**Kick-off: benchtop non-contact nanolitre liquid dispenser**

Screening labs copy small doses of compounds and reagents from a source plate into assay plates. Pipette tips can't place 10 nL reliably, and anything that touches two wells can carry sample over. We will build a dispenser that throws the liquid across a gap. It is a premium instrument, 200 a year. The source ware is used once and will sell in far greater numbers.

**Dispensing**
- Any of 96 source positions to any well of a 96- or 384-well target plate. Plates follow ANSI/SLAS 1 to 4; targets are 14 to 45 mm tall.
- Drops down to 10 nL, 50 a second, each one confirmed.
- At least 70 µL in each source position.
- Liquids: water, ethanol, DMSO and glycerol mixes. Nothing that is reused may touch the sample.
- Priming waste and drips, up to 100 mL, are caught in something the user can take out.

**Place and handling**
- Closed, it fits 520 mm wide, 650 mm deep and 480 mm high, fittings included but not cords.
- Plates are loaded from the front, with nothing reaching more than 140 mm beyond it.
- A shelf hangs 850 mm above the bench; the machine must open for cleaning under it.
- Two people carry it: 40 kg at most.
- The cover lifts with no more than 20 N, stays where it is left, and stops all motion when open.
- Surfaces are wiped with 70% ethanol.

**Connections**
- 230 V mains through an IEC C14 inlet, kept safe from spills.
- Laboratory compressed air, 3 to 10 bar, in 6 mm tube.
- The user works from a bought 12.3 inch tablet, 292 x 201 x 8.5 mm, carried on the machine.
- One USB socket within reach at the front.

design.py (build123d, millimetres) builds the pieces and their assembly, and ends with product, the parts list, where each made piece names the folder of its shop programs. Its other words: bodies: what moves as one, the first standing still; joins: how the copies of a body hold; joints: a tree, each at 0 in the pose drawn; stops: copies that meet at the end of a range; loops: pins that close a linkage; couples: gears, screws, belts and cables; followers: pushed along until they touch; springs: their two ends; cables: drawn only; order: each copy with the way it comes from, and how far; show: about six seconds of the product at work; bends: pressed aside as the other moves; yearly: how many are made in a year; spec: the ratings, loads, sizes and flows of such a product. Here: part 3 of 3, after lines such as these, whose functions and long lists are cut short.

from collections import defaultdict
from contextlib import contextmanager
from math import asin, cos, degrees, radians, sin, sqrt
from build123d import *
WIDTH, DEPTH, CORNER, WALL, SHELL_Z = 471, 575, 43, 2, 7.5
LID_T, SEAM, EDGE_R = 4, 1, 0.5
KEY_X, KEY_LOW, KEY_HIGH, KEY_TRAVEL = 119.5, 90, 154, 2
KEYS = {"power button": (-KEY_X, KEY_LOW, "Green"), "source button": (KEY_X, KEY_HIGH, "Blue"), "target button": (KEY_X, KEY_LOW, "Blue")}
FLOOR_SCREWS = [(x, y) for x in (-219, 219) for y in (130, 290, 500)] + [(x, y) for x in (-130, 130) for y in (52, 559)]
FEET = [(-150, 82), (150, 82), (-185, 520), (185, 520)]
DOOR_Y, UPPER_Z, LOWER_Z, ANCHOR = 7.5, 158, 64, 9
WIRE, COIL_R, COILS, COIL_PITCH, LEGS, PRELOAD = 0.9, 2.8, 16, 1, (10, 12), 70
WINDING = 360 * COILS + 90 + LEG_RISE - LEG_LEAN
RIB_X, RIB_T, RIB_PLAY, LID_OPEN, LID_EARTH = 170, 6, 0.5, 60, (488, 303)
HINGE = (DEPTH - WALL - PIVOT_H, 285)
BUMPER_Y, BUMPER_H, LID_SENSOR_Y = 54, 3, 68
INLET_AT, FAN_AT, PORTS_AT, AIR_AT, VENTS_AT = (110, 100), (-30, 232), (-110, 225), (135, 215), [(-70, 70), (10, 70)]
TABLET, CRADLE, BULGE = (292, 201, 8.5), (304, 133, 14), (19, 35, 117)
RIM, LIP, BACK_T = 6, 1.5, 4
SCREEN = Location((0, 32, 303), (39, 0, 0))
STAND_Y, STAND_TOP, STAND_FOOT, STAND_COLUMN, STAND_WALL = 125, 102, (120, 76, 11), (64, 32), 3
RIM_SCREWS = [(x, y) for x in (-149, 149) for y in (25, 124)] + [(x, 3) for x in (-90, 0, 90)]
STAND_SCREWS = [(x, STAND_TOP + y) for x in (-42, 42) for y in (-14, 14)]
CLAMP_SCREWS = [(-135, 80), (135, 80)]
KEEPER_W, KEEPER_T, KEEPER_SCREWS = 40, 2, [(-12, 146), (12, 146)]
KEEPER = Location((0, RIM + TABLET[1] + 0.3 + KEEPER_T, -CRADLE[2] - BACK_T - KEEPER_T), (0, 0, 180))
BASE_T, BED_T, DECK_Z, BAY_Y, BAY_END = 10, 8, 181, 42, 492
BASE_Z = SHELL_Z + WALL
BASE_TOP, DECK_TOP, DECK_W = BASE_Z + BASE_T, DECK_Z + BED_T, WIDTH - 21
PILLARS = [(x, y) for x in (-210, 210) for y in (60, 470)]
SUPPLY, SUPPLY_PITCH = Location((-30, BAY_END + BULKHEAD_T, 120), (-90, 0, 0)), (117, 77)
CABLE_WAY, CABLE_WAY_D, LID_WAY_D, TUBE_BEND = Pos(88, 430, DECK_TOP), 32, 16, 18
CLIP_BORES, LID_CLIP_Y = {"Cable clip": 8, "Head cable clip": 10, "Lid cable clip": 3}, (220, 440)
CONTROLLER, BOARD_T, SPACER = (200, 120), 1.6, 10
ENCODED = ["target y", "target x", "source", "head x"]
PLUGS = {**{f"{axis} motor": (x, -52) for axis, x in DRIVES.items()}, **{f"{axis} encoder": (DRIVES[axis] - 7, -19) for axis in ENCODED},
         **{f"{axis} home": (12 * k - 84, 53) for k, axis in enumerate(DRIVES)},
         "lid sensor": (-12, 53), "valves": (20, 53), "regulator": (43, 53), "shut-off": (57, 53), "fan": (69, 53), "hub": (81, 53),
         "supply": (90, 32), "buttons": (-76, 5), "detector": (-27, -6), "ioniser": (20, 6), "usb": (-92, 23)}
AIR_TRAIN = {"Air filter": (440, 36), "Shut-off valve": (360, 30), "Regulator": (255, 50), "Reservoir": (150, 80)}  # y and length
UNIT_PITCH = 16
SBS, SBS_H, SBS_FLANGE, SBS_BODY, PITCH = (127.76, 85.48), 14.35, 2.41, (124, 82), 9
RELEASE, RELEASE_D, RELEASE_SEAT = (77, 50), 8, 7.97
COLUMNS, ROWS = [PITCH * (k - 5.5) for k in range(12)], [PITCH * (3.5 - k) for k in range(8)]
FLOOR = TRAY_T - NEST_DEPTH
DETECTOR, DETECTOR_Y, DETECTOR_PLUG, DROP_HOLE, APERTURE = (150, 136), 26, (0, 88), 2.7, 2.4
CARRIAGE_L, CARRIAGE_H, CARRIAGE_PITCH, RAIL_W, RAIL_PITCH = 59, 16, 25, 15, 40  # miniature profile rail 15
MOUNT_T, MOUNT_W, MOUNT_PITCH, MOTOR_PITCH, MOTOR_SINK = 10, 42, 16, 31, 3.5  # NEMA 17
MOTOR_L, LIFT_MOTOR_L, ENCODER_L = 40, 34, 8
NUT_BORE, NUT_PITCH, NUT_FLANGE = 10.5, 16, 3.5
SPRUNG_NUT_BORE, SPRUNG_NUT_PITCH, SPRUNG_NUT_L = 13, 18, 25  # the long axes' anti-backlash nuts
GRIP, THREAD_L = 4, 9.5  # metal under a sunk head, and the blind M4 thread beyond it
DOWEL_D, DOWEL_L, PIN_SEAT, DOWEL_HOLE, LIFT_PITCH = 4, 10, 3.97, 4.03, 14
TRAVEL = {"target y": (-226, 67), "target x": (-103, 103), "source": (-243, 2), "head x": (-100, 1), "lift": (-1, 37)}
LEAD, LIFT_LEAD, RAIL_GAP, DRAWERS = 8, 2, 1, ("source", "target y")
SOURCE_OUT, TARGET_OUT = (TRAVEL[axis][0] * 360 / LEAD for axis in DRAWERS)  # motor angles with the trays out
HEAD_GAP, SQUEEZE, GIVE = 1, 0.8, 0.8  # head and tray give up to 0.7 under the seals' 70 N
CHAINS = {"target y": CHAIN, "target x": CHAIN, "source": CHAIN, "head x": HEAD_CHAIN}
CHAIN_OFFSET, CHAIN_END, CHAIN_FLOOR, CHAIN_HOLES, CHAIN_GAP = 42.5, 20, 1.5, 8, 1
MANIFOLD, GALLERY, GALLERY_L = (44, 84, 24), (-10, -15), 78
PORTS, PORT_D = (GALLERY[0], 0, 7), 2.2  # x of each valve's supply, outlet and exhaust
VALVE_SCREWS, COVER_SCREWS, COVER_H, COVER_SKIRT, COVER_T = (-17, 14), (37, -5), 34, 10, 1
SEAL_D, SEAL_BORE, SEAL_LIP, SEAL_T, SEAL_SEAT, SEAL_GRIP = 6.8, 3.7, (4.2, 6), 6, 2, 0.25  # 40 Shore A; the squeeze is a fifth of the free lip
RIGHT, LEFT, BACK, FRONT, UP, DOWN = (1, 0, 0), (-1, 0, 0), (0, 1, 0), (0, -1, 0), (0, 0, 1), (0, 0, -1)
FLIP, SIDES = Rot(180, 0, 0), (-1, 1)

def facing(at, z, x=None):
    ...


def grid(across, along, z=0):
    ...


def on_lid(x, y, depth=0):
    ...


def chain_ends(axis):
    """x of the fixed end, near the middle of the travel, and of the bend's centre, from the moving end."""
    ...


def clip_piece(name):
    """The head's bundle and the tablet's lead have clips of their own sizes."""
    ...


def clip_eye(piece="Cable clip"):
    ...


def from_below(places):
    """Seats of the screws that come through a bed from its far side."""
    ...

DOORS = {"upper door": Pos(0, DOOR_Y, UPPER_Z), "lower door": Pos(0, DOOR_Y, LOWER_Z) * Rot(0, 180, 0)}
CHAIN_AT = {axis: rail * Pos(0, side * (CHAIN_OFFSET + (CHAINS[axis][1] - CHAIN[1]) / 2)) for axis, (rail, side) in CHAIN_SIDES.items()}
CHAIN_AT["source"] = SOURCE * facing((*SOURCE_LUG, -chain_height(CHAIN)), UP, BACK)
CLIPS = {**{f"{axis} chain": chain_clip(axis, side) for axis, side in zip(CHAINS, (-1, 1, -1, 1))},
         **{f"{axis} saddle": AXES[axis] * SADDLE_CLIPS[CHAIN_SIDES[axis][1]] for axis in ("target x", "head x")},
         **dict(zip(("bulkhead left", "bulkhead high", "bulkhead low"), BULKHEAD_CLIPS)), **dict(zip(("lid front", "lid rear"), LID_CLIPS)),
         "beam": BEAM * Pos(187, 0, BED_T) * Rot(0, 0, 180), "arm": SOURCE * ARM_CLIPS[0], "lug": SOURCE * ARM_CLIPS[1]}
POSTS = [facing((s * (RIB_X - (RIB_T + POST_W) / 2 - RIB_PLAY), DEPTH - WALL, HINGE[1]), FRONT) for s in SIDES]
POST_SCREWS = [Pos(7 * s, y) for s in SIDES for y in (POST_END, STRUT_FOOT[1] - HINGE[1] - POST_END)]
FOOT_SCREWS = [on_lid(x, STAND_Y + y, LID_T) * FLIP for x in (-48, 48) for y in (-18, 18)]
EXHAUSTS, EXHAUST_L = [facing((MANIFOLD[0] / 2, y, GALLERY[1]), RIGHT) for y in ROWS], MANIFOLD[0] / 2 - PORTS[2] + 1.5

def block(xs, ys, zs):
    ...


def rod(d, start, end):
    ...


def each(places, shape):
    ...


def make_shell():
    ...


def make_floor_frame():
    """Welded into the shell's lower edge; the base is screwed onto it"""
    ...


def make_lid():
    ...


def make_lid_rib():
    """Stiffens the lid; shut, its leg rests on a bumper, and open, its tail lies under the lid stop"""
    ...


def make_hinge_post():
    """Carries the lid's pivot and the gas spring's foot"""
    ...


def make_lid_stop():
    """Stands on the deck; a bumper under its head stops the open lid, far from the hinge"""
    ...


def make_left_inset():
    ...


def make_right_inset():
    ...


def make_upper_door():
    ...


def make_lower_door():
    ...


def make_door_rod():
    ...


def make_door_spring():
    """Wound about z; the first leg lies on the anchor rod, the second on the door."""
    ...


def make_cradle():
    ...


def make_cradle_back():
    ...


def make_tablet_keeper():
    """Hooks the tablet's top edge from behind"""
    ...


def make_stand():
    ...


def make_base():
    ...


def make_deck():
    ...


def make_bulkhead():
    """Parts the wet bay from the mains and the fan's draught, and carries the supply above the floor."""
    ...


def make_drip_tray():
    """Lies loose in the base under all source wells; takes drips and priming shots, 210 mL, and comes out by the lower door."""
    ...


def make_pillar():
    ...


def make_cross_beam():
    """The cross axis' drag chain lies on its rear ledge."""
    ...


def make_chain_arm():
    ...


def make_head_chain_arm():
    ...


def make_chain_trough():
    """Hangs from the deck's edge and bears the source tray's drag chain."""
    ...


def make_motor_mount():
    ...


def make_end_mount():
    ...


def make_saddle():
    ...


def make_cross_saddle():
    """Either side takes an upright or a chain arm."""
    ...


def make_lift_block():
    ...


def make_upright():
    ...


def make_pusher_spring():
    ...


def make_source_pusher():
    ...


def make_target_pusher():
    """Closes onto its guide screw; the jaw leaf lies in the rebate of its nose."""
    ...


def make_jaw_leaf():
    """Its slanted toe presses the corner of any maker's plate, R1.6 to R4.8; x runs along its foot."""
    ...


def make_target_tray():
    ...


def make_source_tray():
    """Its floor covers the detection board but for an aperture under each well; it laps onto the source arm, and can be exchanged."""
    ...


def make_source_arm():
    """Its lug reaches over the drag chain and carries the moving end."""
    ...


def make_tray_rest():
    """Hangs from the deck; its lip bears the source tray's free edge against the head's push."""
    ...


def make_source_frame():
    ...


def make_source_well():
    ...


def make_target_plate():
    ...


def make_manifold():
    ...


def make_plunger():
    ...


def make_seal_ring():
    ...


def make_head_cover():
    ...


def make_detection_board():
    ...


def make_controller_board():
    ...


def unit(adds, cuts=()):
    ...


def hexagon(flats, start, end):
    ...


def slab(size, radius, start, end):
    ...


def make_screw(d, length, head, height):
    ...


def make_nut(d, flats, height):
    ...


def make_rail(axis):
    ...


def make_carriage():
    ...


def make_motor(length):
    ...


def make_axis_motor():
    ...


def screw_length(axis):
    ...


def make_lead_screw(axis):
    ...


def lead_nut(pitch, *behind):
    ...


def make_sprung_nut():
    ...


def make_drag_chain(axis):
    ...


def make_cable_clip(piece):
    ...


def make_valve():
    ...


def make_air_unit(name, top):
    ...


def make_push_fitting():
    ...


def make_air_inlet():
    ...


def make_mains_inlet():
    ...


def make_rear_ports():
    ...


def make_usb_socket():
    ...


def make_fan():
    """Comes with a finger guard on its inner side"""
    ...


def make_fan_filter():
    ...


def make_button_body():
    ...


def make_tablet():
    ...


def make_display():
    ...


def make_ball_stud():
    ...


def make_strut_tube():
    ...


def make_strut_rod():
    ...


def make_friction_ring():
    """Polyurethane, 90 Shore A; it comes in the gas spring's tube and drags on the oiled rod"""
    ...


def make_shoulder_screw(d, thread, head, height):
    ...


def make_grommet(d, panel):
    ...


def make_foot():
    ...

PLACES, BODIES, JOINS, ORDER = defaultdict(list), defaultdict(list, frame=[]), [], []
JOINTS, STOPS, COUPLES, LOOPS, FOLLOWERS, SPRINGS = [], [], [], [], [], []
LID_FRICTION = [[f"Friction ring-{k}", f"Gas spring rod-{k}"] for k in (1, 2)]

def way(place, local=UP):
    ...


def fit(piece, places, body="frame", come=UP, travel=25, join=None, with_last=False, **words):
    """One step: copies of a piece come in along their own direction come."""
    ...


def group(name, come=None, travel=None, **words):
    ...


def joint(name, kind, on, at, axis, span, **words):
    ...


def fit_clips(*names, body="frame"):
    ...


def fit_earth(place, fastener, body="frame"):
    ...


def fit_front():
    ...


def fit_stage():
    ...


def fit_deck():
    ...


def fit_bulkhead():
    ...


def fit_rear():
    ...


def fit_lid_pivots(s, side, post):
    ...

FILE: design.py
def fit_lid():
    back = SCREEN * Pos(0, 0, -CRADLE[2] - BACK_T)
    with group("lid", UP, 270):
        fit("Lid", Pos(), "lid")
        fit("Lid rib", [Pos(s * RIB_X, 0) for s in SIDES], "lid", DOWN, join=("Lid-1", "weld"))  # TIG stitches
        for pivots in zip(SIDES, ("left", "right"), POSTS):
            fit_lid_pivots(*pivots)
        fit_earth(facing((RIB_X - RIB_T / 2, *LID_EARTH), LEFT, UP), "Screw M4x8", "lid")
        fit("Grommet", on_lid(0, STAND_Y), "lid", join=("Lid-1", "snap"))
        fit_clips("lid front", "lid rear", body="lid")  # they keep the tablet's lead, and its slack, off the head
        fit("Stand", Pos(), "lid")
        for place in FOOT_SCREWS:
            fit("Tapping screw", place, "lid")
        with group("cradle", way(SCREEN), 30):
            fit("Cradle", SCREEN, "lid")
            fit("Cradle back", back, "lid", DOWN)
            fit("Rim screw", [back * Pos(*p) * FLIP for p in RIM_SCREWS], "lid")
        fit("Tapping screw", [back * Pos(*p, BACK_T) for p in STAND_SCREWS], "lid")
        tablet = SCREEN * Pos(0, RIM + TABLET[1] / 2, -LIP)
        fit("Tablet", tablet, "lid", BACK, CRADLE[1])
        fit("Display", tablet, "lid", with_last=True)
        fit("Tablet keeper", SCREEN * KEEPER, "lid", DOWN)
        fit("Screw M4x8", [back * Pos(*p, -KEEPER_T) * FLIP for p in KEEPER_SCREWS], "lid")
        fit("Clamp screw", [back * Pos(*p) * FLIP for p in CLAMP_SCREWS], "lid", path=[way(SCREEN, (0, 0, -12)), way(SCREEN, (0, 140, 0))])
    joint("lid", "hinge", "frame", (0, *HINGE), LEFT, [0, LID_OPEN], holds_by=LID_FRICTION[0])
    STOPS.extend([{"joint": "lid", "at": 0, "between": ["Lid rib-1", "Bumper-3"]}, {"joint": "lid", "at": LID_OPEN, "between": ["Lid rib-1", "Bumper-1"]}])
    fit("Screw M4x8", [post * p * Pos(0, 0, -WALL) * FLIP for post in POSTS for p in POST_SCREWS])


fit_front()
with group("chassis", UP, 350):
    fit_stage()
    with group("deck", UP, 80):
        fit_deck()
    fit("Screw M6x16", [Pos(*p, DECK_Z + GRIP) for p in PILLARS])
    fit_bulkhead()
fit("Screw M4x8", [Pos(*p, SHELL_Z) * FLIP for p in FLOOR_SCREWS])
fit("Foot", [Pos(*p, BASE_Z) * FLIP for p in FEET])
fit("Screw M4x12", from_below(Pos(*p, BASE_Z) for p in FEET))
fit_rear()
fit_lid()

if __name__ == "__main__":
    carriage, light_ring = make_carriage(), unit([rod(21, 0, 2)], [rod(15.6, 0, 2)])
    assembly = Compound(children=[
        *each(PLACES["Shell"], make_shell()),  # Shell
        *each(PLACES["Floor frame"], make_floor_frame()),  # Floor frame
        *each(PLACES["Lid"], make_lid()),  # Lid
        *each(PLACES["Lid rib"], make_lid_rib()),  # Lid rib
        *each(PLACES["Hinge post"], make_hinge_post()),  # Hinge post
        *each(PLACES["Lid stop"], make_lid_stop()),  # Lid stop
        *each(PLACES["Left inset"], make_left_inset()),  # Left inset
        *each(PLACES["Right inset"], make_right_inset()),  # Right inset
        *each(PLACES["Upper door"], make_upper_door()),  # Upper door
        *each(PLACES["Lower door"], make_lower_door()),  # Lower door
        *each(PLACES["Door rod"], make_door_rod()),  # Door rod
        *each(PLACES["Door spring"], make_door_spring()),  # Door spring
        *each(PLACES["Cradle"], make_cradle()),  # Cradle
        *each(PLACES["Cradle back"], make_cradle_back()),  # Cradle back
        *each(PLACES["Tablet keeper"], make_tablet_keeper()),  # Tablet keeper
        *each(PLACES["Stand"], make_stand()),  # Stand
        *each(PLACES["Base"], make_base()),  # Base
        *each(PLACES["Deck"], make_deck()),  # Deck
        *each(PLACES["Pillar"], make_pillar()),  # Pillar
        *each(PLACES["Bulkhead"], make_bulkhead()),  # Bulkhead
        *each(PLACES["Drip tray"], make_drip_tray()),  # Drip tray
        *each(PLACES["Cross beam"], make_cross_beam()),  # Cross beam
        *each(PLACES["Chain arm"], make_chain_arm()),  # Chain arm
        *each(PLACES["Head chain arm"], make_head_chain_arm()),  # Head chain arm
        *each(PLACES["Chain trough"], make_chain_trough()),  # Chain trough
        *each(PLACES["Motor mount"], make_motor_mount()),  # Motor mount
        *each(PLACES["End mount"], make_end_mount()),  # End mount
        *each(PLACES["Saddle"], make_saddle()),  # Saddle
        *each(PLACES["Cross saddle"], make_cross_saddle()),  # Cross saddle
        *each(PLACES["Lift block"], make_lift_block()),  # Lift block
        *each(PLACES["Upright"], make_upright()),  # Upright
        *each(PLACES["Target tray"], make_target_tray()),  # Target tray
        *each(PLACES["Source tray"], make_source_tray()),  # Source tray
        *each(PLACES["Source arm"], make_source_arm()),  # Source arm
        *each(PLACES["Source pusher"], make_source_pusher()),  # Source pusher
        *each(PLACES["Target pusher"], make_target_pusher()),  # Target pusher
        *each(PLACES["Jaw leaf"], make_jaw_leaf()),  # Jaw leaf
        *each(PLACES["Pusher spring"], make_pusher_spring()),  # Pusher spring
        *each(PLACES["Tray rest"], make_tray_rest()),  # Tray rest
        *each(PLACES["Source frame"], make_source_frame()),  # Source frame
        *each(PLACES["Source well"], make_source_well()),  # Source well
        *each(PLACES["Manifold"], make_manifold()),  # Manifold
        *each(PLACES["Plunger"], make_plunger()),  # Plunger
        *each(PLACES["Seal ring"], make_seal_ring()),  # Seal ring
        *each(PLACES["Head cover"], make_head_cover()),  # Head cover
        *each(PLACES["Detection board"], make_detection_board()),  # Detection board
        *each(PLACES["Controller board"], make_controller_board()),  # Controller board
        *each(PLACES["Target plate"], make_target_plate()),  # Target plate
        *each(PLACES["Tablet"], make_tablet()),  # Tablet
        *each(PLACES["Display"], make_display()),  # Display
        *each(PLACES["Button body"], make_button_body()),  # Button body
        *each(PLACES["Mains inlet"], make_mains_inlet()),  # Mains inlet
        *each(PLACES["Rear ports"], make_rear_ports()),  # Rear ports
        *each(PLACES["USB socket"], make_usb_socket()),  # USB socket
        *each(PLACES["Fan"], make_fan()),  # Fan
        *each(PLACES["Air inlet"], make_air_inlet()),  # Air inlet
        *each(PLACES["Push fitting"], make_push_fitting()),  # Push fitting
        *each(PLACES["Fan filter"], make_fan_filter()),  # Fan filter
        *each(PLACES["Cable clip"], make_cable_clip("Cable clip")),  # Cable clip
        *each(PLACES["Head cable clip"], make_cable_clip("Head cable clip")),  # Head cable clip
        *each(PLACES["Lid cable clip"], make_cable_clip("Lid cable clip")),  # Lid cable clip
        *each(PLACES["Ball stud"], make_ball_stud()),  # Ball stud
        *each(PLACES["Lead nut"], make_sprung_nut()),  # Lead nut
        *each(PLACES["Shoulder screw"], make_shoulder_screw(6, 8, 10, 4.5)),  # Shoulder screw
        *each(PLACES["Guide screw"], make_shoulder_screw(4, 5, 7, 3)),  # Guide screw
        *each(PLACES["Foot"], make_foot()),  # Foot
        *each(PLACES["Target y rail"], make_rail("target y")),  # Target y rail
        *each(PLACES["Target y carriage"], carriage),  # Target y carriage
        *each(PLACES["Target y lead screw"], make_lead_screw("target y")),  # Target y lead screw
        *each(PLACES["Target y drag chain"], make_drag_chain("target y")),  # Target y drag chain
        *each(PLACES["Target x rail"], make_rail("target x")),  # Target x rail
        *each(PLACES["Target x carriage"], carriage),  # Target x carriage
        *each(PLACES["Target x lead screw"], make_lead_screw("target x")),  # Target x lead screw
        *each(PLACES["Target x drag chain"], make_drag_chain("target x")),  # Target x drag chain
        *each(PLACES["Source rail"], make_rail("source")),  # Source rail
        *each(PLACES["Source carriage"], carriage),  # Source carriage
        *each(PLACES["Source lead screw"], make_lead_screw("source")),  # Source lead screw
        *each(PLACES["Source drag chain"], make_drag_chain("source")),  # Source drag chain
        *each(PLACES["Head x rail"], make_rail("head x")),  # Head x rail
        *each(PLACES["Head x carriage"], carriage),  # Head x carriage
        *each(PLACES["Head x lead screw"], make_lead_screw("head x")),  # Head x lead screw
        *each(PLACES["Head x drag chain"], make_drag_chain("head x")),  # Head x drag chain
        *each(PLACES["Lift rail"], make_rail("lift")),  # Lift rail
        *each(PLACES["Lift carriage"], carriage),  # Lift carriage
        *each(PLACES["Lift lead screw"], unit([rod(8, -20, 64)])),  # Lift lead screw
        *each(PLACES["Axis motor"], make_axis_motor()),  # Axis motor
        *each(PLACES["Lift motor"], make_motor(LIFT_MOTOR_L)),  # Lift motor
        *each(PLACES["Lift nut"], lead_nut(NUT_PITCH)),  # Lift nut
        *each(PLACES["Bush"], unit([rod(10.03, 0, MOUNT_T)], [rod(6.03, 0, MOUNT_T)])),  # Bush
        *each(PLACES["Stop pin"], unit([rod(4, 0, 22)])),  # Stop pin
        *each(PLACES["Dowel"], unit([rod(DOWEL_D, 0, DOWEL_L)])),  # Dowel
        *each(PLACES["Source release pin"], unit([rod(RELEASE_D, 0, 45)])),  # Source release pin
        *each(PLACES["Target release pin"], unit([rod(RELEASE_D, 0, 80)])),  # Target release pin
        *each(PLACES["Lid sensor"], unit([rod(12, -35, 0)])),  # Lid sensor
        *each(PLACES["Lid sensor nut"], make_nut(12, 17, 4)),  # Lid sensor nut
        *each(PLACES["Sensor"], unit([rod(5, -25, 0)])),  # Sensor
        *each(PLACES["Sensor nut"], make_nut(5, 8, 2.5)),  # Sensor nut
        *each(PLACES["Fast valve"], make_valve()),  # Fast valve
        *each(PLACES["O-ring"], unit([Solid.make_torus(1.75, 0.5)])),  # O-ring
        *each(PLACES["Air filter"], make_air_unit("Air filter", rod(30, 40, 75))),  # Air filter
        *each(PLACES["Shut-off valve"], make_air_unit("Shut-off valve", slab((22, 28), 2, 40, 70))),  # Shut-off valve
        *each(PLACES["Regulator"], make_air_unit("Regulator", slab((34, 46), 3, 40, 80))),  # Regulator
        *each(PLACES["Reservoir"], make_air_unit("Reservoir", slab((34, 76), 12, 40, 56))),  # Reservoir
        *each(PLACES["Air inlet nut"], make_nut(14, 17, 4)),  # Air inlet nut
        *each(PLACES["Barcode reader"], unit([slab((26, 30), 2, 0, 42)], each(grid(0, UNIT_PITCH), rod(4, 0, 10)))),  # Barcode reader
        *each(PLACES["Ioniser"], unit([slab((26, 34), 2, 0, 24), rod(16, 24, 32)], [*each(grid(0, UNIT_PITCH), rod(4, 0, 10)), rod(10, 24, 32)])),  # Ioniser
        *each(PLACES["USB hub"], unit([slab((36, 90), 3, 0, 22)], each(grid(0, UNIT_PITCH), rod(4, 0, 10)))),  # USB hub
        *each(PLACES["Power supply"], unit([block((-79.5, 62.5), (-48.5, 48.5), (0, 30)), block((62.5, 79.5), (-45, 23), (0, 25))], each(grid(*SUPPLY_PITCH), rod(3, 0, 4)))),  # Power supply
        *each(PLACES["Earth terminal"], unit([rod(8, 0, 0.8), block((-16, 0), (-2, 2), (0, 0.8)), block((-16, -8), (-2, 2), (0, 4))], [rod(4.3, 0, 1)])),  # Earth terminal
        *each(PLACES["Button cap"], unit([rod(15.4, -1, 2)])),  # Button cap
        *each(PLACES["Green LED ring"], light_ring),  # Green LED ring
        *each(PLACES["Blue LED ring"], light_ring),  # Blue LED ring
        *each(PLACES["Button nut"], make_nut(25, 29, 3)),  # Button nut
        *each(PLACES["Gas spring tube"], make_strut_tube()),  # Gas spring tube
        *each(PLACES["Gas spring rod"], make_strut_rod()),  # Gas spring rod
        *each(PLACES["Friction ring"], make_friction_ring()),  # Friction ring
        *each(PLACES["Bumper"], unit([rod(10, -BUMPER_H, 0)])),  # Bumper
        *each(PLACES["Door washer"], unit([rod(8, 0, 0.5)], [rod(4.2, 0, 1)])),  # Door washer
        *each(PLACES["Toothed washer"], unit([rod(8, 0, 0.5)], [rod(4.3, 0, 1)])),  # Toothed washer
        *each(PLACES["Grommet"], make_grommet(LID_WAY_D, LID_T)),  # Grommet
        *each(PLACES["Deck grommet"], make_grommet(CABLE_WAY_D, BED_T)),  # Deck grommet

        *each(PLACES["Weld stud"], unit([rod(4, 0, 8), rod(5.5, 0, 0.8)])),  # Weld stud
        *each(PLACES["Standoff"], unit([hexagon(5.5, 0, SPACER), rod(3, -6, 0)], [rod(3, SPACER - 6, SPACER)])),  # Standoff
        *each(PLACES["Nut M4"], make_nut(4, 7, 3.2)),  # Nut M4
        *each(PLACES["Clamp screw"], unit([rod(4, -8, 0)], [hexagon(2, -2, 0)])),  # Clamp screw
        *each(PLACES["Screw M2x5"], make_screw(2, 5, 3.8, 2)),  # Screw M2x5
        *each(PLACES["Screw M2x10"], make_screw(2, 10, 3.8, 2)),  # Screw M2x10
        *each(PLACES["Screw M3x6"], make_screw(3, 6, 5.7, 1.65)),  # Screw M3x6
        *each(PLACES["Screw M3x10"], make_screw(3, 10, 5.5, 3)),  # Screw M3x10
        *each(PLACES["Screw M3x12"], make_screw(3, 12, 5.5, 3)),  # Screw M3x12
        *each(PLACES["Screw M3x20"], make_screw(3, 20, 5.5, 3)),  # Screw M3x20
        *each(PLACES["Screw M4x8"], make_screw(4, 8, 7.6, 2.2)),  # Screw M4x8
        *each(PLACES["Screw M4x10"], make_screw(4, 10, 7.6, 2.2)),  # Screw M4x10
        *each(PLACES["Screw M4x12"], make_screw(4, 12, 7, 4)),  # Screw M4x12
        *each(PLACES["Screw M6x16"], make_screw(6, 16, 10, 6)),  # Screw M6x16
        *each(PLACES["Tapping screw"], make_screw(3.5, 13, 6.6, 2.9)),  # Tapping screw
        *each(PLACES["Fan screw"], make_screw(4.8, 13, 9.1, 4)),  # Fan screw
        *each(PLACES["Rim screw"], make_screw(2.2, 9.5, 4.2, 1.6)),  # Rim screw
    ])


def made(material, finish, *names, **words):
    return {name: {"folder": name.lower().replace(" ", "_"), "material": material, "finish": finish, **words} for name in names}


def bought(name, material, finish, grams, threads=(), **words):
    return {"bought": name, "material": material, "finish": finish, "grams": grams, "threads": list(threads), **words}


def threads(male, d, pitch, start, end, places=(Pos(),)):
    return [{"male": male, "d": d, "pitch": pitch, "from": p.position + (0, 0, start), "to": p.position + (0, 0, end)} for p in places]


def spot(copy, *at):
    """A point of a copy, in the product."""
    piece, number = copy.rsplit("-", 1)
    return (PLACES[piece][int(number) - 1] * Pos(*at)).position


WHITE, ANODISED, STAINLESS = "#e6e7ea paint", "anodised aluminium", "stainless steel"
STEPPER = "lead screw stepper motor NEMA 17 x 40, 24 V 1 A, Tr8 x 8, cut to length with a 6 mm journal, with rear encoder of 4096 counts"
LIFT_STEPPER = "lead screw stepper motor NEMA 17 x 34, 24 V 1 A, Tr8 x 2, 64 long"
BUTTON = "panel push button 25 mm, momentary, flush, ring lit 24 V"
GAS_SPRING = "friction gas spring 150 N, 6/15, stroke 60, 185 long, 60 N of friction, end damped, ball sockets"
COMPUTER = "tablet computer 12.3 inch, USB-C"
UNIT_THREADS = threads(False, 4, 0.7, 0, 10, grid(0, UNIT_PITCH))
MOTOR_THREADS = threads(False, 3, 0.5, 0, -4.5, grid(MOTOR_PITCH, MOTOR_PITCH))

PIECES = {
    **made("aluminium 5052-H32", WHITE, "Shell", "Floor frame", "Lid", "Lid rib"),
    **made("aluminium 6061-T6", WHITE, "Left inset", "Right inset", "Upper door", "Lower door"),
    **made("aluminium tooling plate", "aluminium", "Base", "Deck"),
    **made("aluminium 6061-T6", ANODISED, "Pillar", "Cross beam", "Motor mount", "End mount", "Saddle", "Cross saddle", "Lift block", "Upright", "Hinge post", "Lid stop",
           "Target tray", "Source tray", "Source arm", "Manifold"),
    **made("aluminium 5052-H32", "aluminium", "Bulkhead", "Chain arm", "Head chain arm", "Chain trough"),
    **made("aluminium 5052-H32", ANODISED, "Head cover"),
    **made("aluminium 5052-H32", "#c4c6c9 paint", "Cradle back", "Tablet keeper"),
    **made("PA12", "#c4c6c9 paint", "Cradle"),
    **made("PA12", "#26282b paint", "Stand"),
    **made("acetal (POM)", "black plastic", "Tray rest", "Source pusher", "Target pusher"),
    **made("PP", "white plastic", "Drip tray"),
    **made("stainless steel 304", STAINLESS, "Door rod", "Pusher spring"),
    **made("stainless steel 303", STAINLESS, "Plunger"),
    **made("stainless spring steel 301", STAINLESS, "Door spring"),
    **made("stainless spring steel 301", STAINLESS, "Jaw leaf", flexible=True),
    **made("silicone", "dark grey rubber", "Seal ring"),
    **made("PS medical", "black plastic", "Source frame"),
    **made("PP medical", "white plastic", "Source well"),
    **made("FR4", "green plastic", "Detection board", "Controller board"),
    "Target plate": bought("microplate, 96 wells, SBS", "PP", "black plastic", 50, prop=True),
    "Tablet": bought(COMPUTER, "aluminium", "#141517 plastic", 680),
    "Display": bought(COMPUTER, "glass", "#46535f plastic", 100),
    "Button body": bought(BUTTON, "stainless steel 304", "chrome", 34, threads(True, 25, 1, 0, -16)),
    "Button cap": bought(BUTTON, "stainless steel 304", STAINLESS, 4),
    "Green LED ring": bought(BUTTON, "PC", "#5cf2c0 plastic", 1),
    "Blue LED ring": bought(BUTTON, "PC", "#38dcf5 plastic", 1),
    "Button nut": bought("panel nut M25x1", "brass", "nickel", 6, threads(False, 25, 1, 0, 3)),
    "USB socket": bought("USB-A panel socket with lead, screws at 30", "PVC", "black plastic", 15),
    "Rear ports": bought("snap-in panel coupler, 2 USB-A and RJ45", "ABS", "black plastic", 25),
    "Mains inlet": bought("IEC C14 inlet with switch and fuse, 10 A 250 V, snap-in, with insulating boot", "PA6", "black plastic", 35),
    "Power supply": bought("enclosed power supply 24 V 150 W, 6.5 A, 159 x 97 x 30, with terminal cover", "aluminium", "aluminium", 480, threads(False, 3, 0.5, 0, 4, grid(*SUPPLY_PITCH))),
    "Earth terminal": bought("ring terminal M4, 1.5 mm2", "copper", "tin", 1),
    "Toothed washer": bought("toothed lock washer DIN 6798 A 4.3", "stainless steel 304", STAINLESS, 0.1),
    "Grommet": bought("nylon snap grommet for a 16 mm hole in a 4 mm panel", "PA6", "black plastic", 1),
    "Deck grommet": bought("nylon snap grommet for a 32 mm hole in an 8 mm panel", "PA6", "black plastic", 3),
    **{piece: bought(f"nylon P-clip {bore} mm, 10 wide, M4", "PA6", "black plastic", 1) for piece, bore in CLIP_BORES.items()},
    "Fan filter": bought("filter guard 60 x 60 with dust mat", "ABS", "black plastic", 10),
    "Fan": bought("axial fan 60 x 60 x 25, 24 V 2 W, 38 m3/h, with finger guard, 4 mm slots", "PBT", "black plastic", 65),
    "Barcode reader": bought("barcode reader module, USB, 5 V 1 W", "zinc", "black paint", 60, UNIT_THREADS),
    "Ioniser": bought("spot ioniser, fanless, with built-in generator and shrouded needle, 24 V 2 W", "aluminium", "black paint", 50, UNIT_THREADS),
    "USB hub": bought("USB-C hub with Ethernet and power delivery, 24 V 45 W", "aluminium", "black paint", 130, UNIT_THREADS),
    "Sensor": bought("inductive sensor M5x0.5 x 25, factor 1 (1 mm on aluminium), NPN 24 V", "stainless steel 304", STAINLESS, 4, threads(True, 5, 0.5, 0, -25)),
    "Lid sensor": bought("inductive sensor M12x1 x 35, factor 1 (6 mm on aluminium), NPN 24 V", "brass", "nickel", 15, threads(True, 12, 1, 0, -35)),
    "Lid sensor nut": bought("panel nut M12x1", "brass", "nickel", 4, threads(False, 12, 1, 0, 4)),
    "Air inlet": bought("push-in bulkhead fitting M14x1, 6 mm tube, 10 bar", "brass", "nickel", 20, threads(True, 14, 1, 0, -22)),
    "Air inlet nut": bought("panel nut M14x1", "brass", "nickel", 4, threads(False, 14, 1, 0, 4)),
    "Air filter": bought("air filter 5 micron, 10 bar, push-in 6 mm", "aluminium", "aluminium", 120, UNIT_THREADS),
    "Shut-off valve": bought("solenoid valve 3/2, closed at rest, 10 bar, 24 V 2 W, push-in 6 mm", "aluminium", "black paint", 140, UNIT_THREADS),
    "Regulator": bought("electronic pressure regulator with sensor, 10 bar to 0-0.5 bar, 24 V 3 W, 0-5 V signals, push-in 6 mm", "aluminium", "grey paint", 250, UNIT_THREADS),
    "Reservoir": bought("air reservoir 0.1 L, 10 bar, push-in 6 mm", "aluminium", "aluminium", 150, UNIT_THREADS),
    "Push fitting": bought("push-in fitting G1/8, 6 mm tube, with sealing ring", "brass", "nickel", 10, threads(True, 9.73, 0.907, 0, -5.5)),
    "Fast valve": bought("fast solenoid valve 3/2, closed and venting at rest, sub-base, 0.5 ms, 24 V 2 W", "PPS", "black plastic", 9),
    "Guide screw": bought("shoulder screw 4 x 8, M3, stainless, thread lock", "stainless steel 304", STAINLESS, 2, threads(True, 3, 0.5, 0, -5)),
    "Axis motor": bought(STEPPER, "steel", "black paint", 280, MOTOR_THREADS),
    "Lift motor": bought(LIFT_STEPPER, "steel", "black paint", 220, MOTOR_THREADS),
    "Lift lead screw": bought(LIFT_STEPPER, "stainless steel 304", STAINLESS, 30, threads(True, 8, 2, 3, 64)),
    "Lead nut": bought("flanged anti-backlash lead screw nut Tr8 x 8, preloaded 20 N", "bronze", "bronze", 22, threads(False, 8, 2, -SPRUNG_NUT_L, NUT_FLANGE)),
    "Lift nut": bought("flanged lead screw nut Tr8 x 2", "brass", "brass", 14, threads(False, 8, 2, -11.5, NUT_FLANGE)),
    "Bush": bought("sintered bronze bush 6 x 10 x 10", "sintered bronze", "bronze", 3),
    "Gas spring tube": bought(GAS_SPRING, "mild steel S235", "black paint", 55),
    "Gas spring rod": bought(GAS_SPRING, "steel C45", "chrome", 26),
    "Friction ring": bought(GAS_SPRING, "rubber PU", "black rubber", 0.5),
    "Ball stud": bought(GAS_SPRING, "steel C45", "zinc steel", 6, threads(True, 6, 1, 0, -10)),
    "Shoulder screw": bought("shoulder screw 6 x 8, M5, stainless, thread lock", "stainless steel 304", STAINLESS, 5, threads(True, 5, 0.8, 0, -8)),
    "Weld stud": bought("aluminium weld stud M4 x 8, ISO 13918 PT", "aluminium 5052-H32", "aluminium", 0.3, threads(True, 4, 0.7, 1, 8)),
    "Clamp screw": bought("set screw M4 x 8 with nylon tip", "stainless steel 304", STAINLESS, 0.6, threads(True, 4, 0.7, 0, -8)),
    "Foot": bought("rubber foot 30 x 9.5 with steel washer, screw hole M4", "rubber", "black rubber", 8),
    "Standoff": bought("board standoff M3, male-female, 10 high", "brass", "nickel", 2, threads(True, 3, 0.5, 0, -6) + threads(False, 3, 0.5, SPACER, SPACER - 6)),
    "Bumper": {"bought": "FOOT 10x3"},
    "O-ring": {"bought": "ORING 2.5x1", "material": "rubber NBR"},
    "Door washer": bought("nylon shim washer 4.2 x 8 x 0.5", "PA6", "white plastic", 0.02),
    "Stop pin": {"bought": "ISO2338 4x22"},
    "Dowel": {"bought": "ISO2338 4x10"},
    "Source release pin": {"bought": "ISO2338 8x45"},
    "Target release pin": {"bought": "ISO2338 8x80"},
    "Sensor nut": {"bought": "ISO4035 M5x0.5"},
    "Nut M4": {"bought": "ISO4032 M4"},
    "Tapping screw": {"bought": "TAPPING 3.5x13"},
    "Fan screw": {"bought": "TAPPING 4.8x13"},
    "Rim screw": {"bought": "TAPPING 2.2x9.5"},
    **{f"Screw {size}": {"bought": f"ISO4762 {size}"} for size in ("M2x5", "M2x10", "M3x10", "M3x12", "M3x20", "M4x12", "M6x16")},
    **{f"Screw {size}": {"bought": f"ISO7380 {size}"} for size in ("M3x6", "M4x8", "M4x10")},
}
for axis in TRAVEL:
    name, length = axis.capitalize(), screw_length(axis) - 2 * MOUNT_T
    guide = f"profile rail and carriage miniature 15, long, {length - 2 * RAIL_GAP:g} long, 6.37 kN"
    PIECES[f"{name} rail"] = bought(guide, "bearing steel", "ground steel", length)
    PIECES[f"{name} carriage"] = bought(guide, "bearing steel", "ground steel", 92, threads(False, 3, 0.5, 0, -4, grid(CARRIAGE_PITCH, CARRIAGE_PITCH, CARRIAGE_H)))
    PIECES.setdefault(f"{name} lead screw", bought(STEPPER, "stainless steel 304", STAINLESS, round(length / 3), threads(True, 8, 2, 3, length + MOUNT_T - 1)))
for axis, (_, wide, inner_high, inner_wide, radius, _) in CHAINS.items():
    travel = TRAVEL[axis][1] - TRAVEL[axis][0]
    PIECES[f"{axis.capitalize()} drag chain"] = bought(f"drag chain {inner_high} x {inner_wide} inside, R{radius}, travel {travel}", "PA6-GF30", "black plastic", 2 * wide)


def cable(d, finish, *stops):
    """A cable or tube through points of the frame, or through (body, point)."""
    bodies = [stop[0] if isinstance(stop, list) else "frame" for stop in stops]
    points = [Vector(stop[1] if isinstance(stop, list) else stop) for stop in stops]
    legs = [b - a for a, b in zip(points, points[1:])]
    return {"d": d, "finish": finish, "through": [[body, point, (a + b).normalized()] for body, point, a, b in zip(bodies, points, legs[:1] + legs, legs + legs[-1:])]}


def end(copy, at, out=UP, reach=10):
    """The last two stops of a cable that ends on a copy."""
    body = next(name for name, copies in BODIES.items() if copy in copies)
    return [[body, spot(copy, *(Vector(at) + Vector(out) * k))] for k in (reach, 0)]


def lead(plug, *stops, d=3):
    return cable(d, "black rubber", *end("Controller board-1", (*PLUGS[plug], BOARD_T), reach=28)[::-1], *stops)


def drop(plug, z):
    """Over the bulkhead and down behind it."""
    x = spot("Controller board-1", *PLUGS[plug]).X
    return [(x, 485, 238), (x, 530, 215), (x, 533, z)]


def riding(body, *points):
    return [[body, point] for point in points]


def clip(name, way=1, body="frame"):
    """Through the eye of a cable clip."""
    return riding(body, *[(CLIPS[name] * Pos(clip_eye(clip_piece(name))) * Pos(0, 8 * way * s)).position for s in SIDES])


def chain(axis, lane, on="frame"):
    """Through a drag chain from its fixed end, so far off its middle."""
    (high, *_, radius, _), (fixed, bend) = CHAINS[axis], chain_ends(axis)
    loop = [(bend + radius * sin(radians(turn)), radius * (1 - cos(radians(turn)))) for turn in range(0, 181, 45)]
    *laid, last = [(CHAIN_AT[axis] * Pos(x, lane, high / 2 + z)).position for x, z in ((fixed, 0), *loop, (-CHAIN_END / 2 - 2, 2 * radius))]
    return [*riding(on, *laid), [axis, last]]


def u_turn(stops, toward):
    """Goes on from the last two stops in a half circle, wide enough that the air tube doesn't kink."""
    (_, before), (body, start) = stops[-2:]
    ahead, aside = (start - before).normalized(), Vector(toward).normalized()
    return [*stops, *riding(body, *[start + (ahead * sin(radians(turn)) + aside * (1 - cos(radians(turn)))) * TUBE_BEND for turn in range(30, 181, 30)])]


def to_beam(lane):
    return [*BELOW_DECK, (170, 478, 152), *clip("bulkhead high", -1), *clip("bulkhead low", -1), (191, 470, 25), (194, 430, 24), (194, 222, 24), (203, 212, 24), (212, 222, 24), *clip("target y chain"),
            *chain("target y", lane), *riding("target y", (203, 308, 65), (186, 310, 73)), *clip("beam", -1, "target y")]


def along_beam(*xs):
    return riding("target y", (168, 355, 72), *[(x, 359.5, 71) for x in (145, *xs)])


def to_lift(lane, cross_lane):
    return [*to_beam(lane), *along_beam(-76), *riding("target y", (-88, 368, 72), (-78, 376, 72)), *clip("target x chain", -1, "target y"), *chain("target x", cross_lane, "target y"),
            *riding("target x", (-49, 368, 111), (-47, 350, 113)), *clip("target x saddle", 1, "target x"), *riding("target x", (10, 328, 118), (40, 316, 120), (48, 305, 104))]


def to_saddle(lane):
    return [*clip("head x chain"), *chain("head x", lane), *riding("head x", (5, 342, 267), (13, 327, 254), (4, 312, 241)), *clip("head x saddle", -1, "head x")]


def to_head(lane):
    return [*u_turn(to_saddle(lane), (0, -1, 2)), *riding("head x", (-15, 289, 267), (1, 280, 265), (7, 262, 260))]


def port(name, side):
    return end(f"{name}-1", (0, side * (AIR_TRAIN[name][1] / 2 + 8), AIR_AT[1] - DECK_TOP), (0, side, 0), 4)


def valve_wire(valve, pin, side, colour):
    """From a pin of the valves' plug, whose last pin is the common 24 V, through the head's drag chain to one terminal."""
    x, y = PLUGS["valves"]
    return cable(1.2, colour, *end("Controller board-1", (x + 2.5 * (pin - 4), y, BOARD_T), reach=28)[::-1], *OVER_BOARD, *to_head(0),
                 ["head z", (-8, 218, 238)], ["head z", (-32, 212, 234)],
                 *end(f"Fast valve-{valve + 1}", (VALVE_SCREWS[1] - 3.5, 0, 18 - 3 * side), RIGHT, 6 + 2 * side))


def hub(socket):
    return end("USB hub-1", (0, 14 * socket - 35, 22))[::-1]


BELOW_DECK = [CABLE_WAY.position + (0, 0, z) for z in (30, 5, -20)]
TO_BULKHEAD = [*BELOW_DECK, (-105, 478, 150), *clip("bulkhead left", -1)]
OVER_BOARD = [(60, 400, 236), (76, 362, 212), (70, 345, 196)]
AXIS_PLUG, ENCODER_PLUG = ((0, 22, 5 - MOTOR_L), BACK, 5), ((0, 20, -MOTOR_L - ENCODER_L / 2), BACK, 5)
LIFT_PLUG, SENSOR_TAIL = ((0, 22, 5 - LIFT_MOTOR_L), BACK, 7), ((0, 0, -25), DOWN, 7)
CABLES = [
    *[cable(2.5, colour, *end("Mains inlet-1", (x, -14, -30), DOWN)[::-1], *end("Power supply-1", (79.5, y, 15), RIGHT)) for colour, x, y in (("brown plastic", 7, 17), ("blue plastic", -7, 8))],
    cable(2.5, "green-yellow plastic", *end("Mains inlet-1", (0, -8, -30), DOWN)[::-1], *end("Earth terminal-1", (-12, 0, 4))),
    cable(2.5, "green-yellow plastic", *end("Earth terminal-1", (-16, 0, 2.5), LEFT)[::-1], *end("Power supply-1", (79.5, -2, 15), RIGHT)),
    cable(2.5, "green-yellow plastic", *end("Earth terminal-2", (-12, 0, 4))[::-1], *end("Earth terminal-3", (-12, 0, 4))),
    cable(2.5, "green-yellow plastic", *end("Earth terminal-3", (-16, 0, 2.5), LEFT)[::-1], (138, 555, 75), (140, 545, 170),
          (105, 535, 205), (70, 530, 245), (95, 515, 278), (140, 497, 272),  # a slack loop lets the lid open
          *end("Earth terminal-4", (-16, 0, 2.5), LEFT)),
    *[cable(2.5, colour, *end("Controller board-1", (PLUGS["supply"][0] + x, PLUGS["supply"][1], BOARD_T), reach=28)[::-1], *[Vector(p) + (x, 0, 0) for p in drop("supply", 175)],
            *end("Power supply-1", (72, y, 25))) for colour, x, y in (("red plastic", -2, -38), ("black plastic", 2, -20))],
    *[lead(f"{axis} {plug}", *route, *end(f"Axis motor-{k}", *socket), d=d) for plug, socket, d, lane in (("motor", AXIS_PLUG, 3, -5.5), ("encoder", ENCODER_PLUG, 2, -2.5))
      for k, (axis, route) in enumerate(zip(ENCODED, ([*TO_BULKHEAD, (-140, 484, 90)], [*to_beam(lane), *riding("target y", (180, 354, 88), (177, 344, 118))],
                                                      [*BELOW_DECK, (-70, 432, 150), (-95, 422, 124)], [(-118, 330, 250)])), 1)],
    lead("head z motor", *OVER_BOARD, *to_head(4), *riding("head x", (5, 238, 272), (-12, 218, 285), (-45, 208, 285)), *end("Lift motor-2", *LIFT_PLUG)),
    lead("target z motor", *to_lift(5.5, 2), *riding("target x", (49, 300, 50), (46, 246, 34)), *end("Lift motor-1", *LIFT_PLUG)),
    lead("target y home", *TO_BULKHEAD, (-105, 470, 70), *end("Sensor-2", *SENSOR_TAIL), d=2),
    lead("target x home", *to_beam(0), *along_beam(0, -170), *end("Sensor-3", *SENSOR_TAIL), d=2),
    lead("target z home", *to_lift(2.5, -2), *riding("target x", (46, 304, 42), (45, 312, 30), (25, 330, 31)), *end("Sensor-1", *SENSOR_TAIL), d=2),
    lead("source home", *BELOW_DECK, (-150, 432, 172), *end("Sensor-4", *SENSOR_TAIL), d=2),
    lead("head x home", (70, 400, 235), (105, 330, 232), (130, 305, 232), *end("Sensor-5", *SENSOR_TAIL), d=2),
    lead("head z home", *OVER_BOARD, *to_saddle(7.5), *riding("head x", (-48, 308, 250), (-43, 304, 273)), *end("Sensor-6", *SENSOR_TAIL), d=2),
    lead("lid sensor", *BELOW_DECK, (170, 400, 174), (170, 120, 172), (170, 85, 147), *end("Lid sensor-1", (0, 0, -35), DOWN, 7), d=2),
    *[cable(1.2, colour, *end("Controller board-1", Vector(*PLUGS["ioniser"], BOARD_T) + (1.25 * s, 0, 0), reach=28)[::-1], *BELOW_DECK, (150 + s, 380, 172), (150 + s, 130, 171),
            *end("Ioniser-1", (13, 3 * s, 10), RIGHT)) for s, colour in zip(SIDES, ("black plastic", "red plastic"))],
    *[valve_wire(k, pin, side, colour) for k in range(len(ROWS)) for pin, side, colour in ((k, -1, "black plastic"), (len(ROWS), 1, "red plastic"))],
    lead("detector", *BELOW_DECK, (-160, 440, 160), (-195, 400, 110), (-197, 370, 89), (-197, 230, 88), (-195, 195, 94), (-202, 178, 90), *clip("source chain", -1), *chain("source", 0),
         *riding("source", (-206, 320, 130), (-195, 323, 144)), *clip("lug", -1, "source"),
         *riding("source", (-184, 359, 141), (-165, 356, 136), (-70, 356, 136), (-25, 356, 143)), *clip("arm", -1, "source"), ["source", (0, 275, 148)],
         *end("Detection board-1", (*DETECTOR_PLUG, BOARD_T), reach=9)),
    *[lead("buttons", (-155, 370, 225), (-156, 330, 197), (-156, 290, 195), (-156, 120, 195), (-150, 80, 195), (x - 12, 60, 195), (x - 18, 35, 188), (x - 22, 42, z + 14), *end(f"Button body-{k}", (4, 4, -36), DOWN, 8), d=2.5)
      for k, (x, z, _) in enumerate(KEYS.values(), 1)],
    lead("regulator", (115, 380, 268), *end("Regulator-1", (0, 23, 70), BACK)),
    lead("shut-off", *end("Shut-off valve-1", (-11, 0, 60), LEFT)),
    lead("fan", (25, 520, 240), *end("Fan-1", (-30, 0, 12), LEFT)),
    lead("hub", (-100, 445, 246), *hub(4)[::-1]),
    lead("usb", *hub(1)[::-1]),
    cable(3, "black rubber", *hub(2), (-180, 385, 245), (-125, 440, 262), (-105, 500, 270), (-130, 515, 300),  # a slack loop lets the lid open
          ["lid", (-163, 475, 319)], *clip("lid rear", -1, "lid"), ["lid", (-164, 330, 328)], *clip("lid front", -1, "lid"), *riding("lid", (-163, 200, 298), (-145, 185, 300), (-30, 160, 297)),
          ["lid", on_lid(0, STAND_Y, 8).position], *[["lid", spot("Cradle-1", x, STAND_TOP, z)] for x, z in ((-4, -26), (0, -15), (8, -12), (25, -12), (125, -12), (152, -12))],
          *end("Tablet-1", (TABLET[0] / 2, -25, -TABLET[2] / 2), RIGHT, 12)),
    cable(3, "black rubber", *hub(3), (-140, 500, 232), *end("Rear ports-1", (0, 0, -28), DOWN)),
    cable(3, "black rubber", *hub(0), (-170, 335, 210), (-162, 290, 195), (-160, 120, 195), (-146, 60, 195), (-125, 30, 188), *end("USB socket-1", (0, -5.5, 10), FRONT)),
    cable(3, "black rubber", *hub(5), (-60, 430, 245), *BELOW_DECK, *end("Barcode reader-1", (0, -15, 10), FRONT)),
    *[cable(6, "blue plastic", *a[::-1], *b) for a, b in zip([end("Air inlet-1", (0, 0, -22), DOWN), *[port(name, -1) for name in AIR_TRAIN]], [port(name, 1) for name in AIR_TRAIN])],
    cable(6, "blue plastic", *u_turn(port("Reservoir", -1)[::-1], (3, 0, -2)), (160, 290, 194), (140, 320, 194), (95, 343, 194), *to_head(-5.5),
          *riding("head z", (0, 190, 228), (-19, 130, 210)), *u_turn(end("Push fitting-1", (0, 0, 16))[::-1], (3, 0, 1))[::-1]),
]


def act(name, joint_name, grip, at, by, curve):
    return {"act": name, "joint": joint_name, "from": curve[0][0], "to": curve[-1][0], "grip": grip, "at": at, "hold": "Shell-1", "by": by, "curve": curve, "source": "worked"}


SPEC = {
    "size": [WIDTH, DEPTH, 433], "volts": 230, "watts": 120, "use": "laboratory bench, indoor", "range_c": [18, 25],
    "mates": [["Source frame-1", "SBS plate"], ["Source frame-1", "wells 96"], ["Source tray-1", "SBS nest"], ["Target tray-1", "SBS nest"], ["Manifold-1", "pitch 9"]],
    "wetted": ["Source well-1", "Target plate-1", "Drip tray-1"], "meets": ["water", "ethanol", "DMSO", "glycerol"],
    "work": [{"drive": "head z motor", "by": "motor", "out": "head z", "travel": 38, "newtons": 70, "rated": 260},
             {"drive": "source motor", "by": "motor", "out": "source", "travel": 245, "newtons": 15, "rated": 140},  # of 420, as the drivers are set
             {"drive": "target y motor", "by": "motor", "out": "target y", "travel": 293, "newtons": 30, "rated": 140}],
    "loads": [{"on": "Source tray-1", "newtons": 70, "way": DOWN, "at": spot("Source tray-1", -60, 0, FLOOR)}, {"in": "Manifold-1", "bar": 0.5}],
    "flows": [{"of": "air", "bar": 0.5, "in": spot("Push fitting-1", 0, 0, 10), "out": spot("Fast valve-1", GALLERY[0], 0, 2), "bore": 1.5},
              {"of": "air", "bar": 0.5, "in": spot("Fast valve-1", 0, 0, 2), "out": spot("Seal ring-1", 0, 0, -SEAL_SEAT), "bore": 1.5},
              {"of": "air", "bar": 0.5, "in": spot("Fast valve-1", PORTS[2], 0, 2), "out": spot("Manifold-1", *EXHAUSTS[0].position - (1, 0, 0)), "bore": 1.5}],
    "acts": [
        act("key press", "source button", "Button cap-2", spot("Button cap-2", 0, 0, 2), ["the bought button's spring"], [[0, 3], [KEY_TRAVEL, 5]]),
        *[act("lift", name, copy, spot(copy, 0, 0, 10), ["its weight"], [[0, weight], [20, weight]]) for name, copy, weight in (("source plate", "Source frame-1", 0.5), ("target plate", "Target plate-1", 0.5))],
        act("tip the flap open without power", "upper door", "Upper door-1", (0, 0, UPPER_Z + 13), ["Door spring-1"], [[0, 25], [82, 65]]),  # N mm
        act("raise the lid", "lid", "Cradle-1", spot("Cradle-1", 0, 0, -CRADLE[2]), LID_FRICTION, [[0, 11], [20, 11], [40, 8], [LID_OPEN, 3]]),
    ],
}

product = {
    "name": "Non-contact nanolitre liquid dispenser",
    "yearly": 200,
    "pieces": PIECES,
    "bodies": BODIES,
    "joins": JOINS,
    "joints": JOINTS,
    "stops": STOPS,
    "couples": COUPLES,
    "loops": LOOPS,
    "followers": [{"joint": "upper door", "between": ["Upper door-1", "Source tray-1"], "toward": -1},
                  {"joint": "lower door", "between": ["Lower door-1", "Target tray-1"], "toward": -1}, *FOLLOWERS],
    "springs": [{"copy": f"Door spring-{k}", "from": ["frame", spot(f"Door spring-{k}", COIL_R, -LEGS[0], 0)],
                 "to": [name, spot(f"Door spring-{k}", *Vector(COIL_R, LEGS[1], COIL_PITCH * WINDING / 360).rotate(Axis.Z, WINDING))]} for k, name in enumerate(DOORS, 1)] + SPRINGS,
    "bends": [["Jaw leaf-1", "Target plate-1"]],
    "cables": CABLES,
    "order": ORDER,
    "show": [{"light": True, "seconds": 0.3},
             {"move": {"source button": KEY_TRAVEL, "target button": KEY_TRAVEL}, "seconds": 0.2},
             {"move": {"source button": 0, "target button": 0, "source motor": SOURCE_OUT, "target y motor": TARGET_OUT}, "seconds": 1.5},
             {"move": {"source motor": 0, "target y motor": 0}, "seconds": 1.3},
             {"move": {"target z motor": 36 * 360 / LIFT_LEAD}, "seconds": 0.4},
             *[{"move": move, "seconds": 0.2} for column, well in ((4, -3), (9, 5)) for move in (
                 {"head x motor": -column * PITCH * 360 / LEAD, "target x motor": well * PITCH * 360 / LEAD},
                 {"head z motor": (HEAD_GAP + SQUEEZE) * 360 / LIFT_LEAD}, {"head z motor": 0})],
             {"move": {"lid": LID_OPEN}, "seconds": 1.4}],  # an open lid cuts the motors, valves and fan
    "spec": SPEC,
}
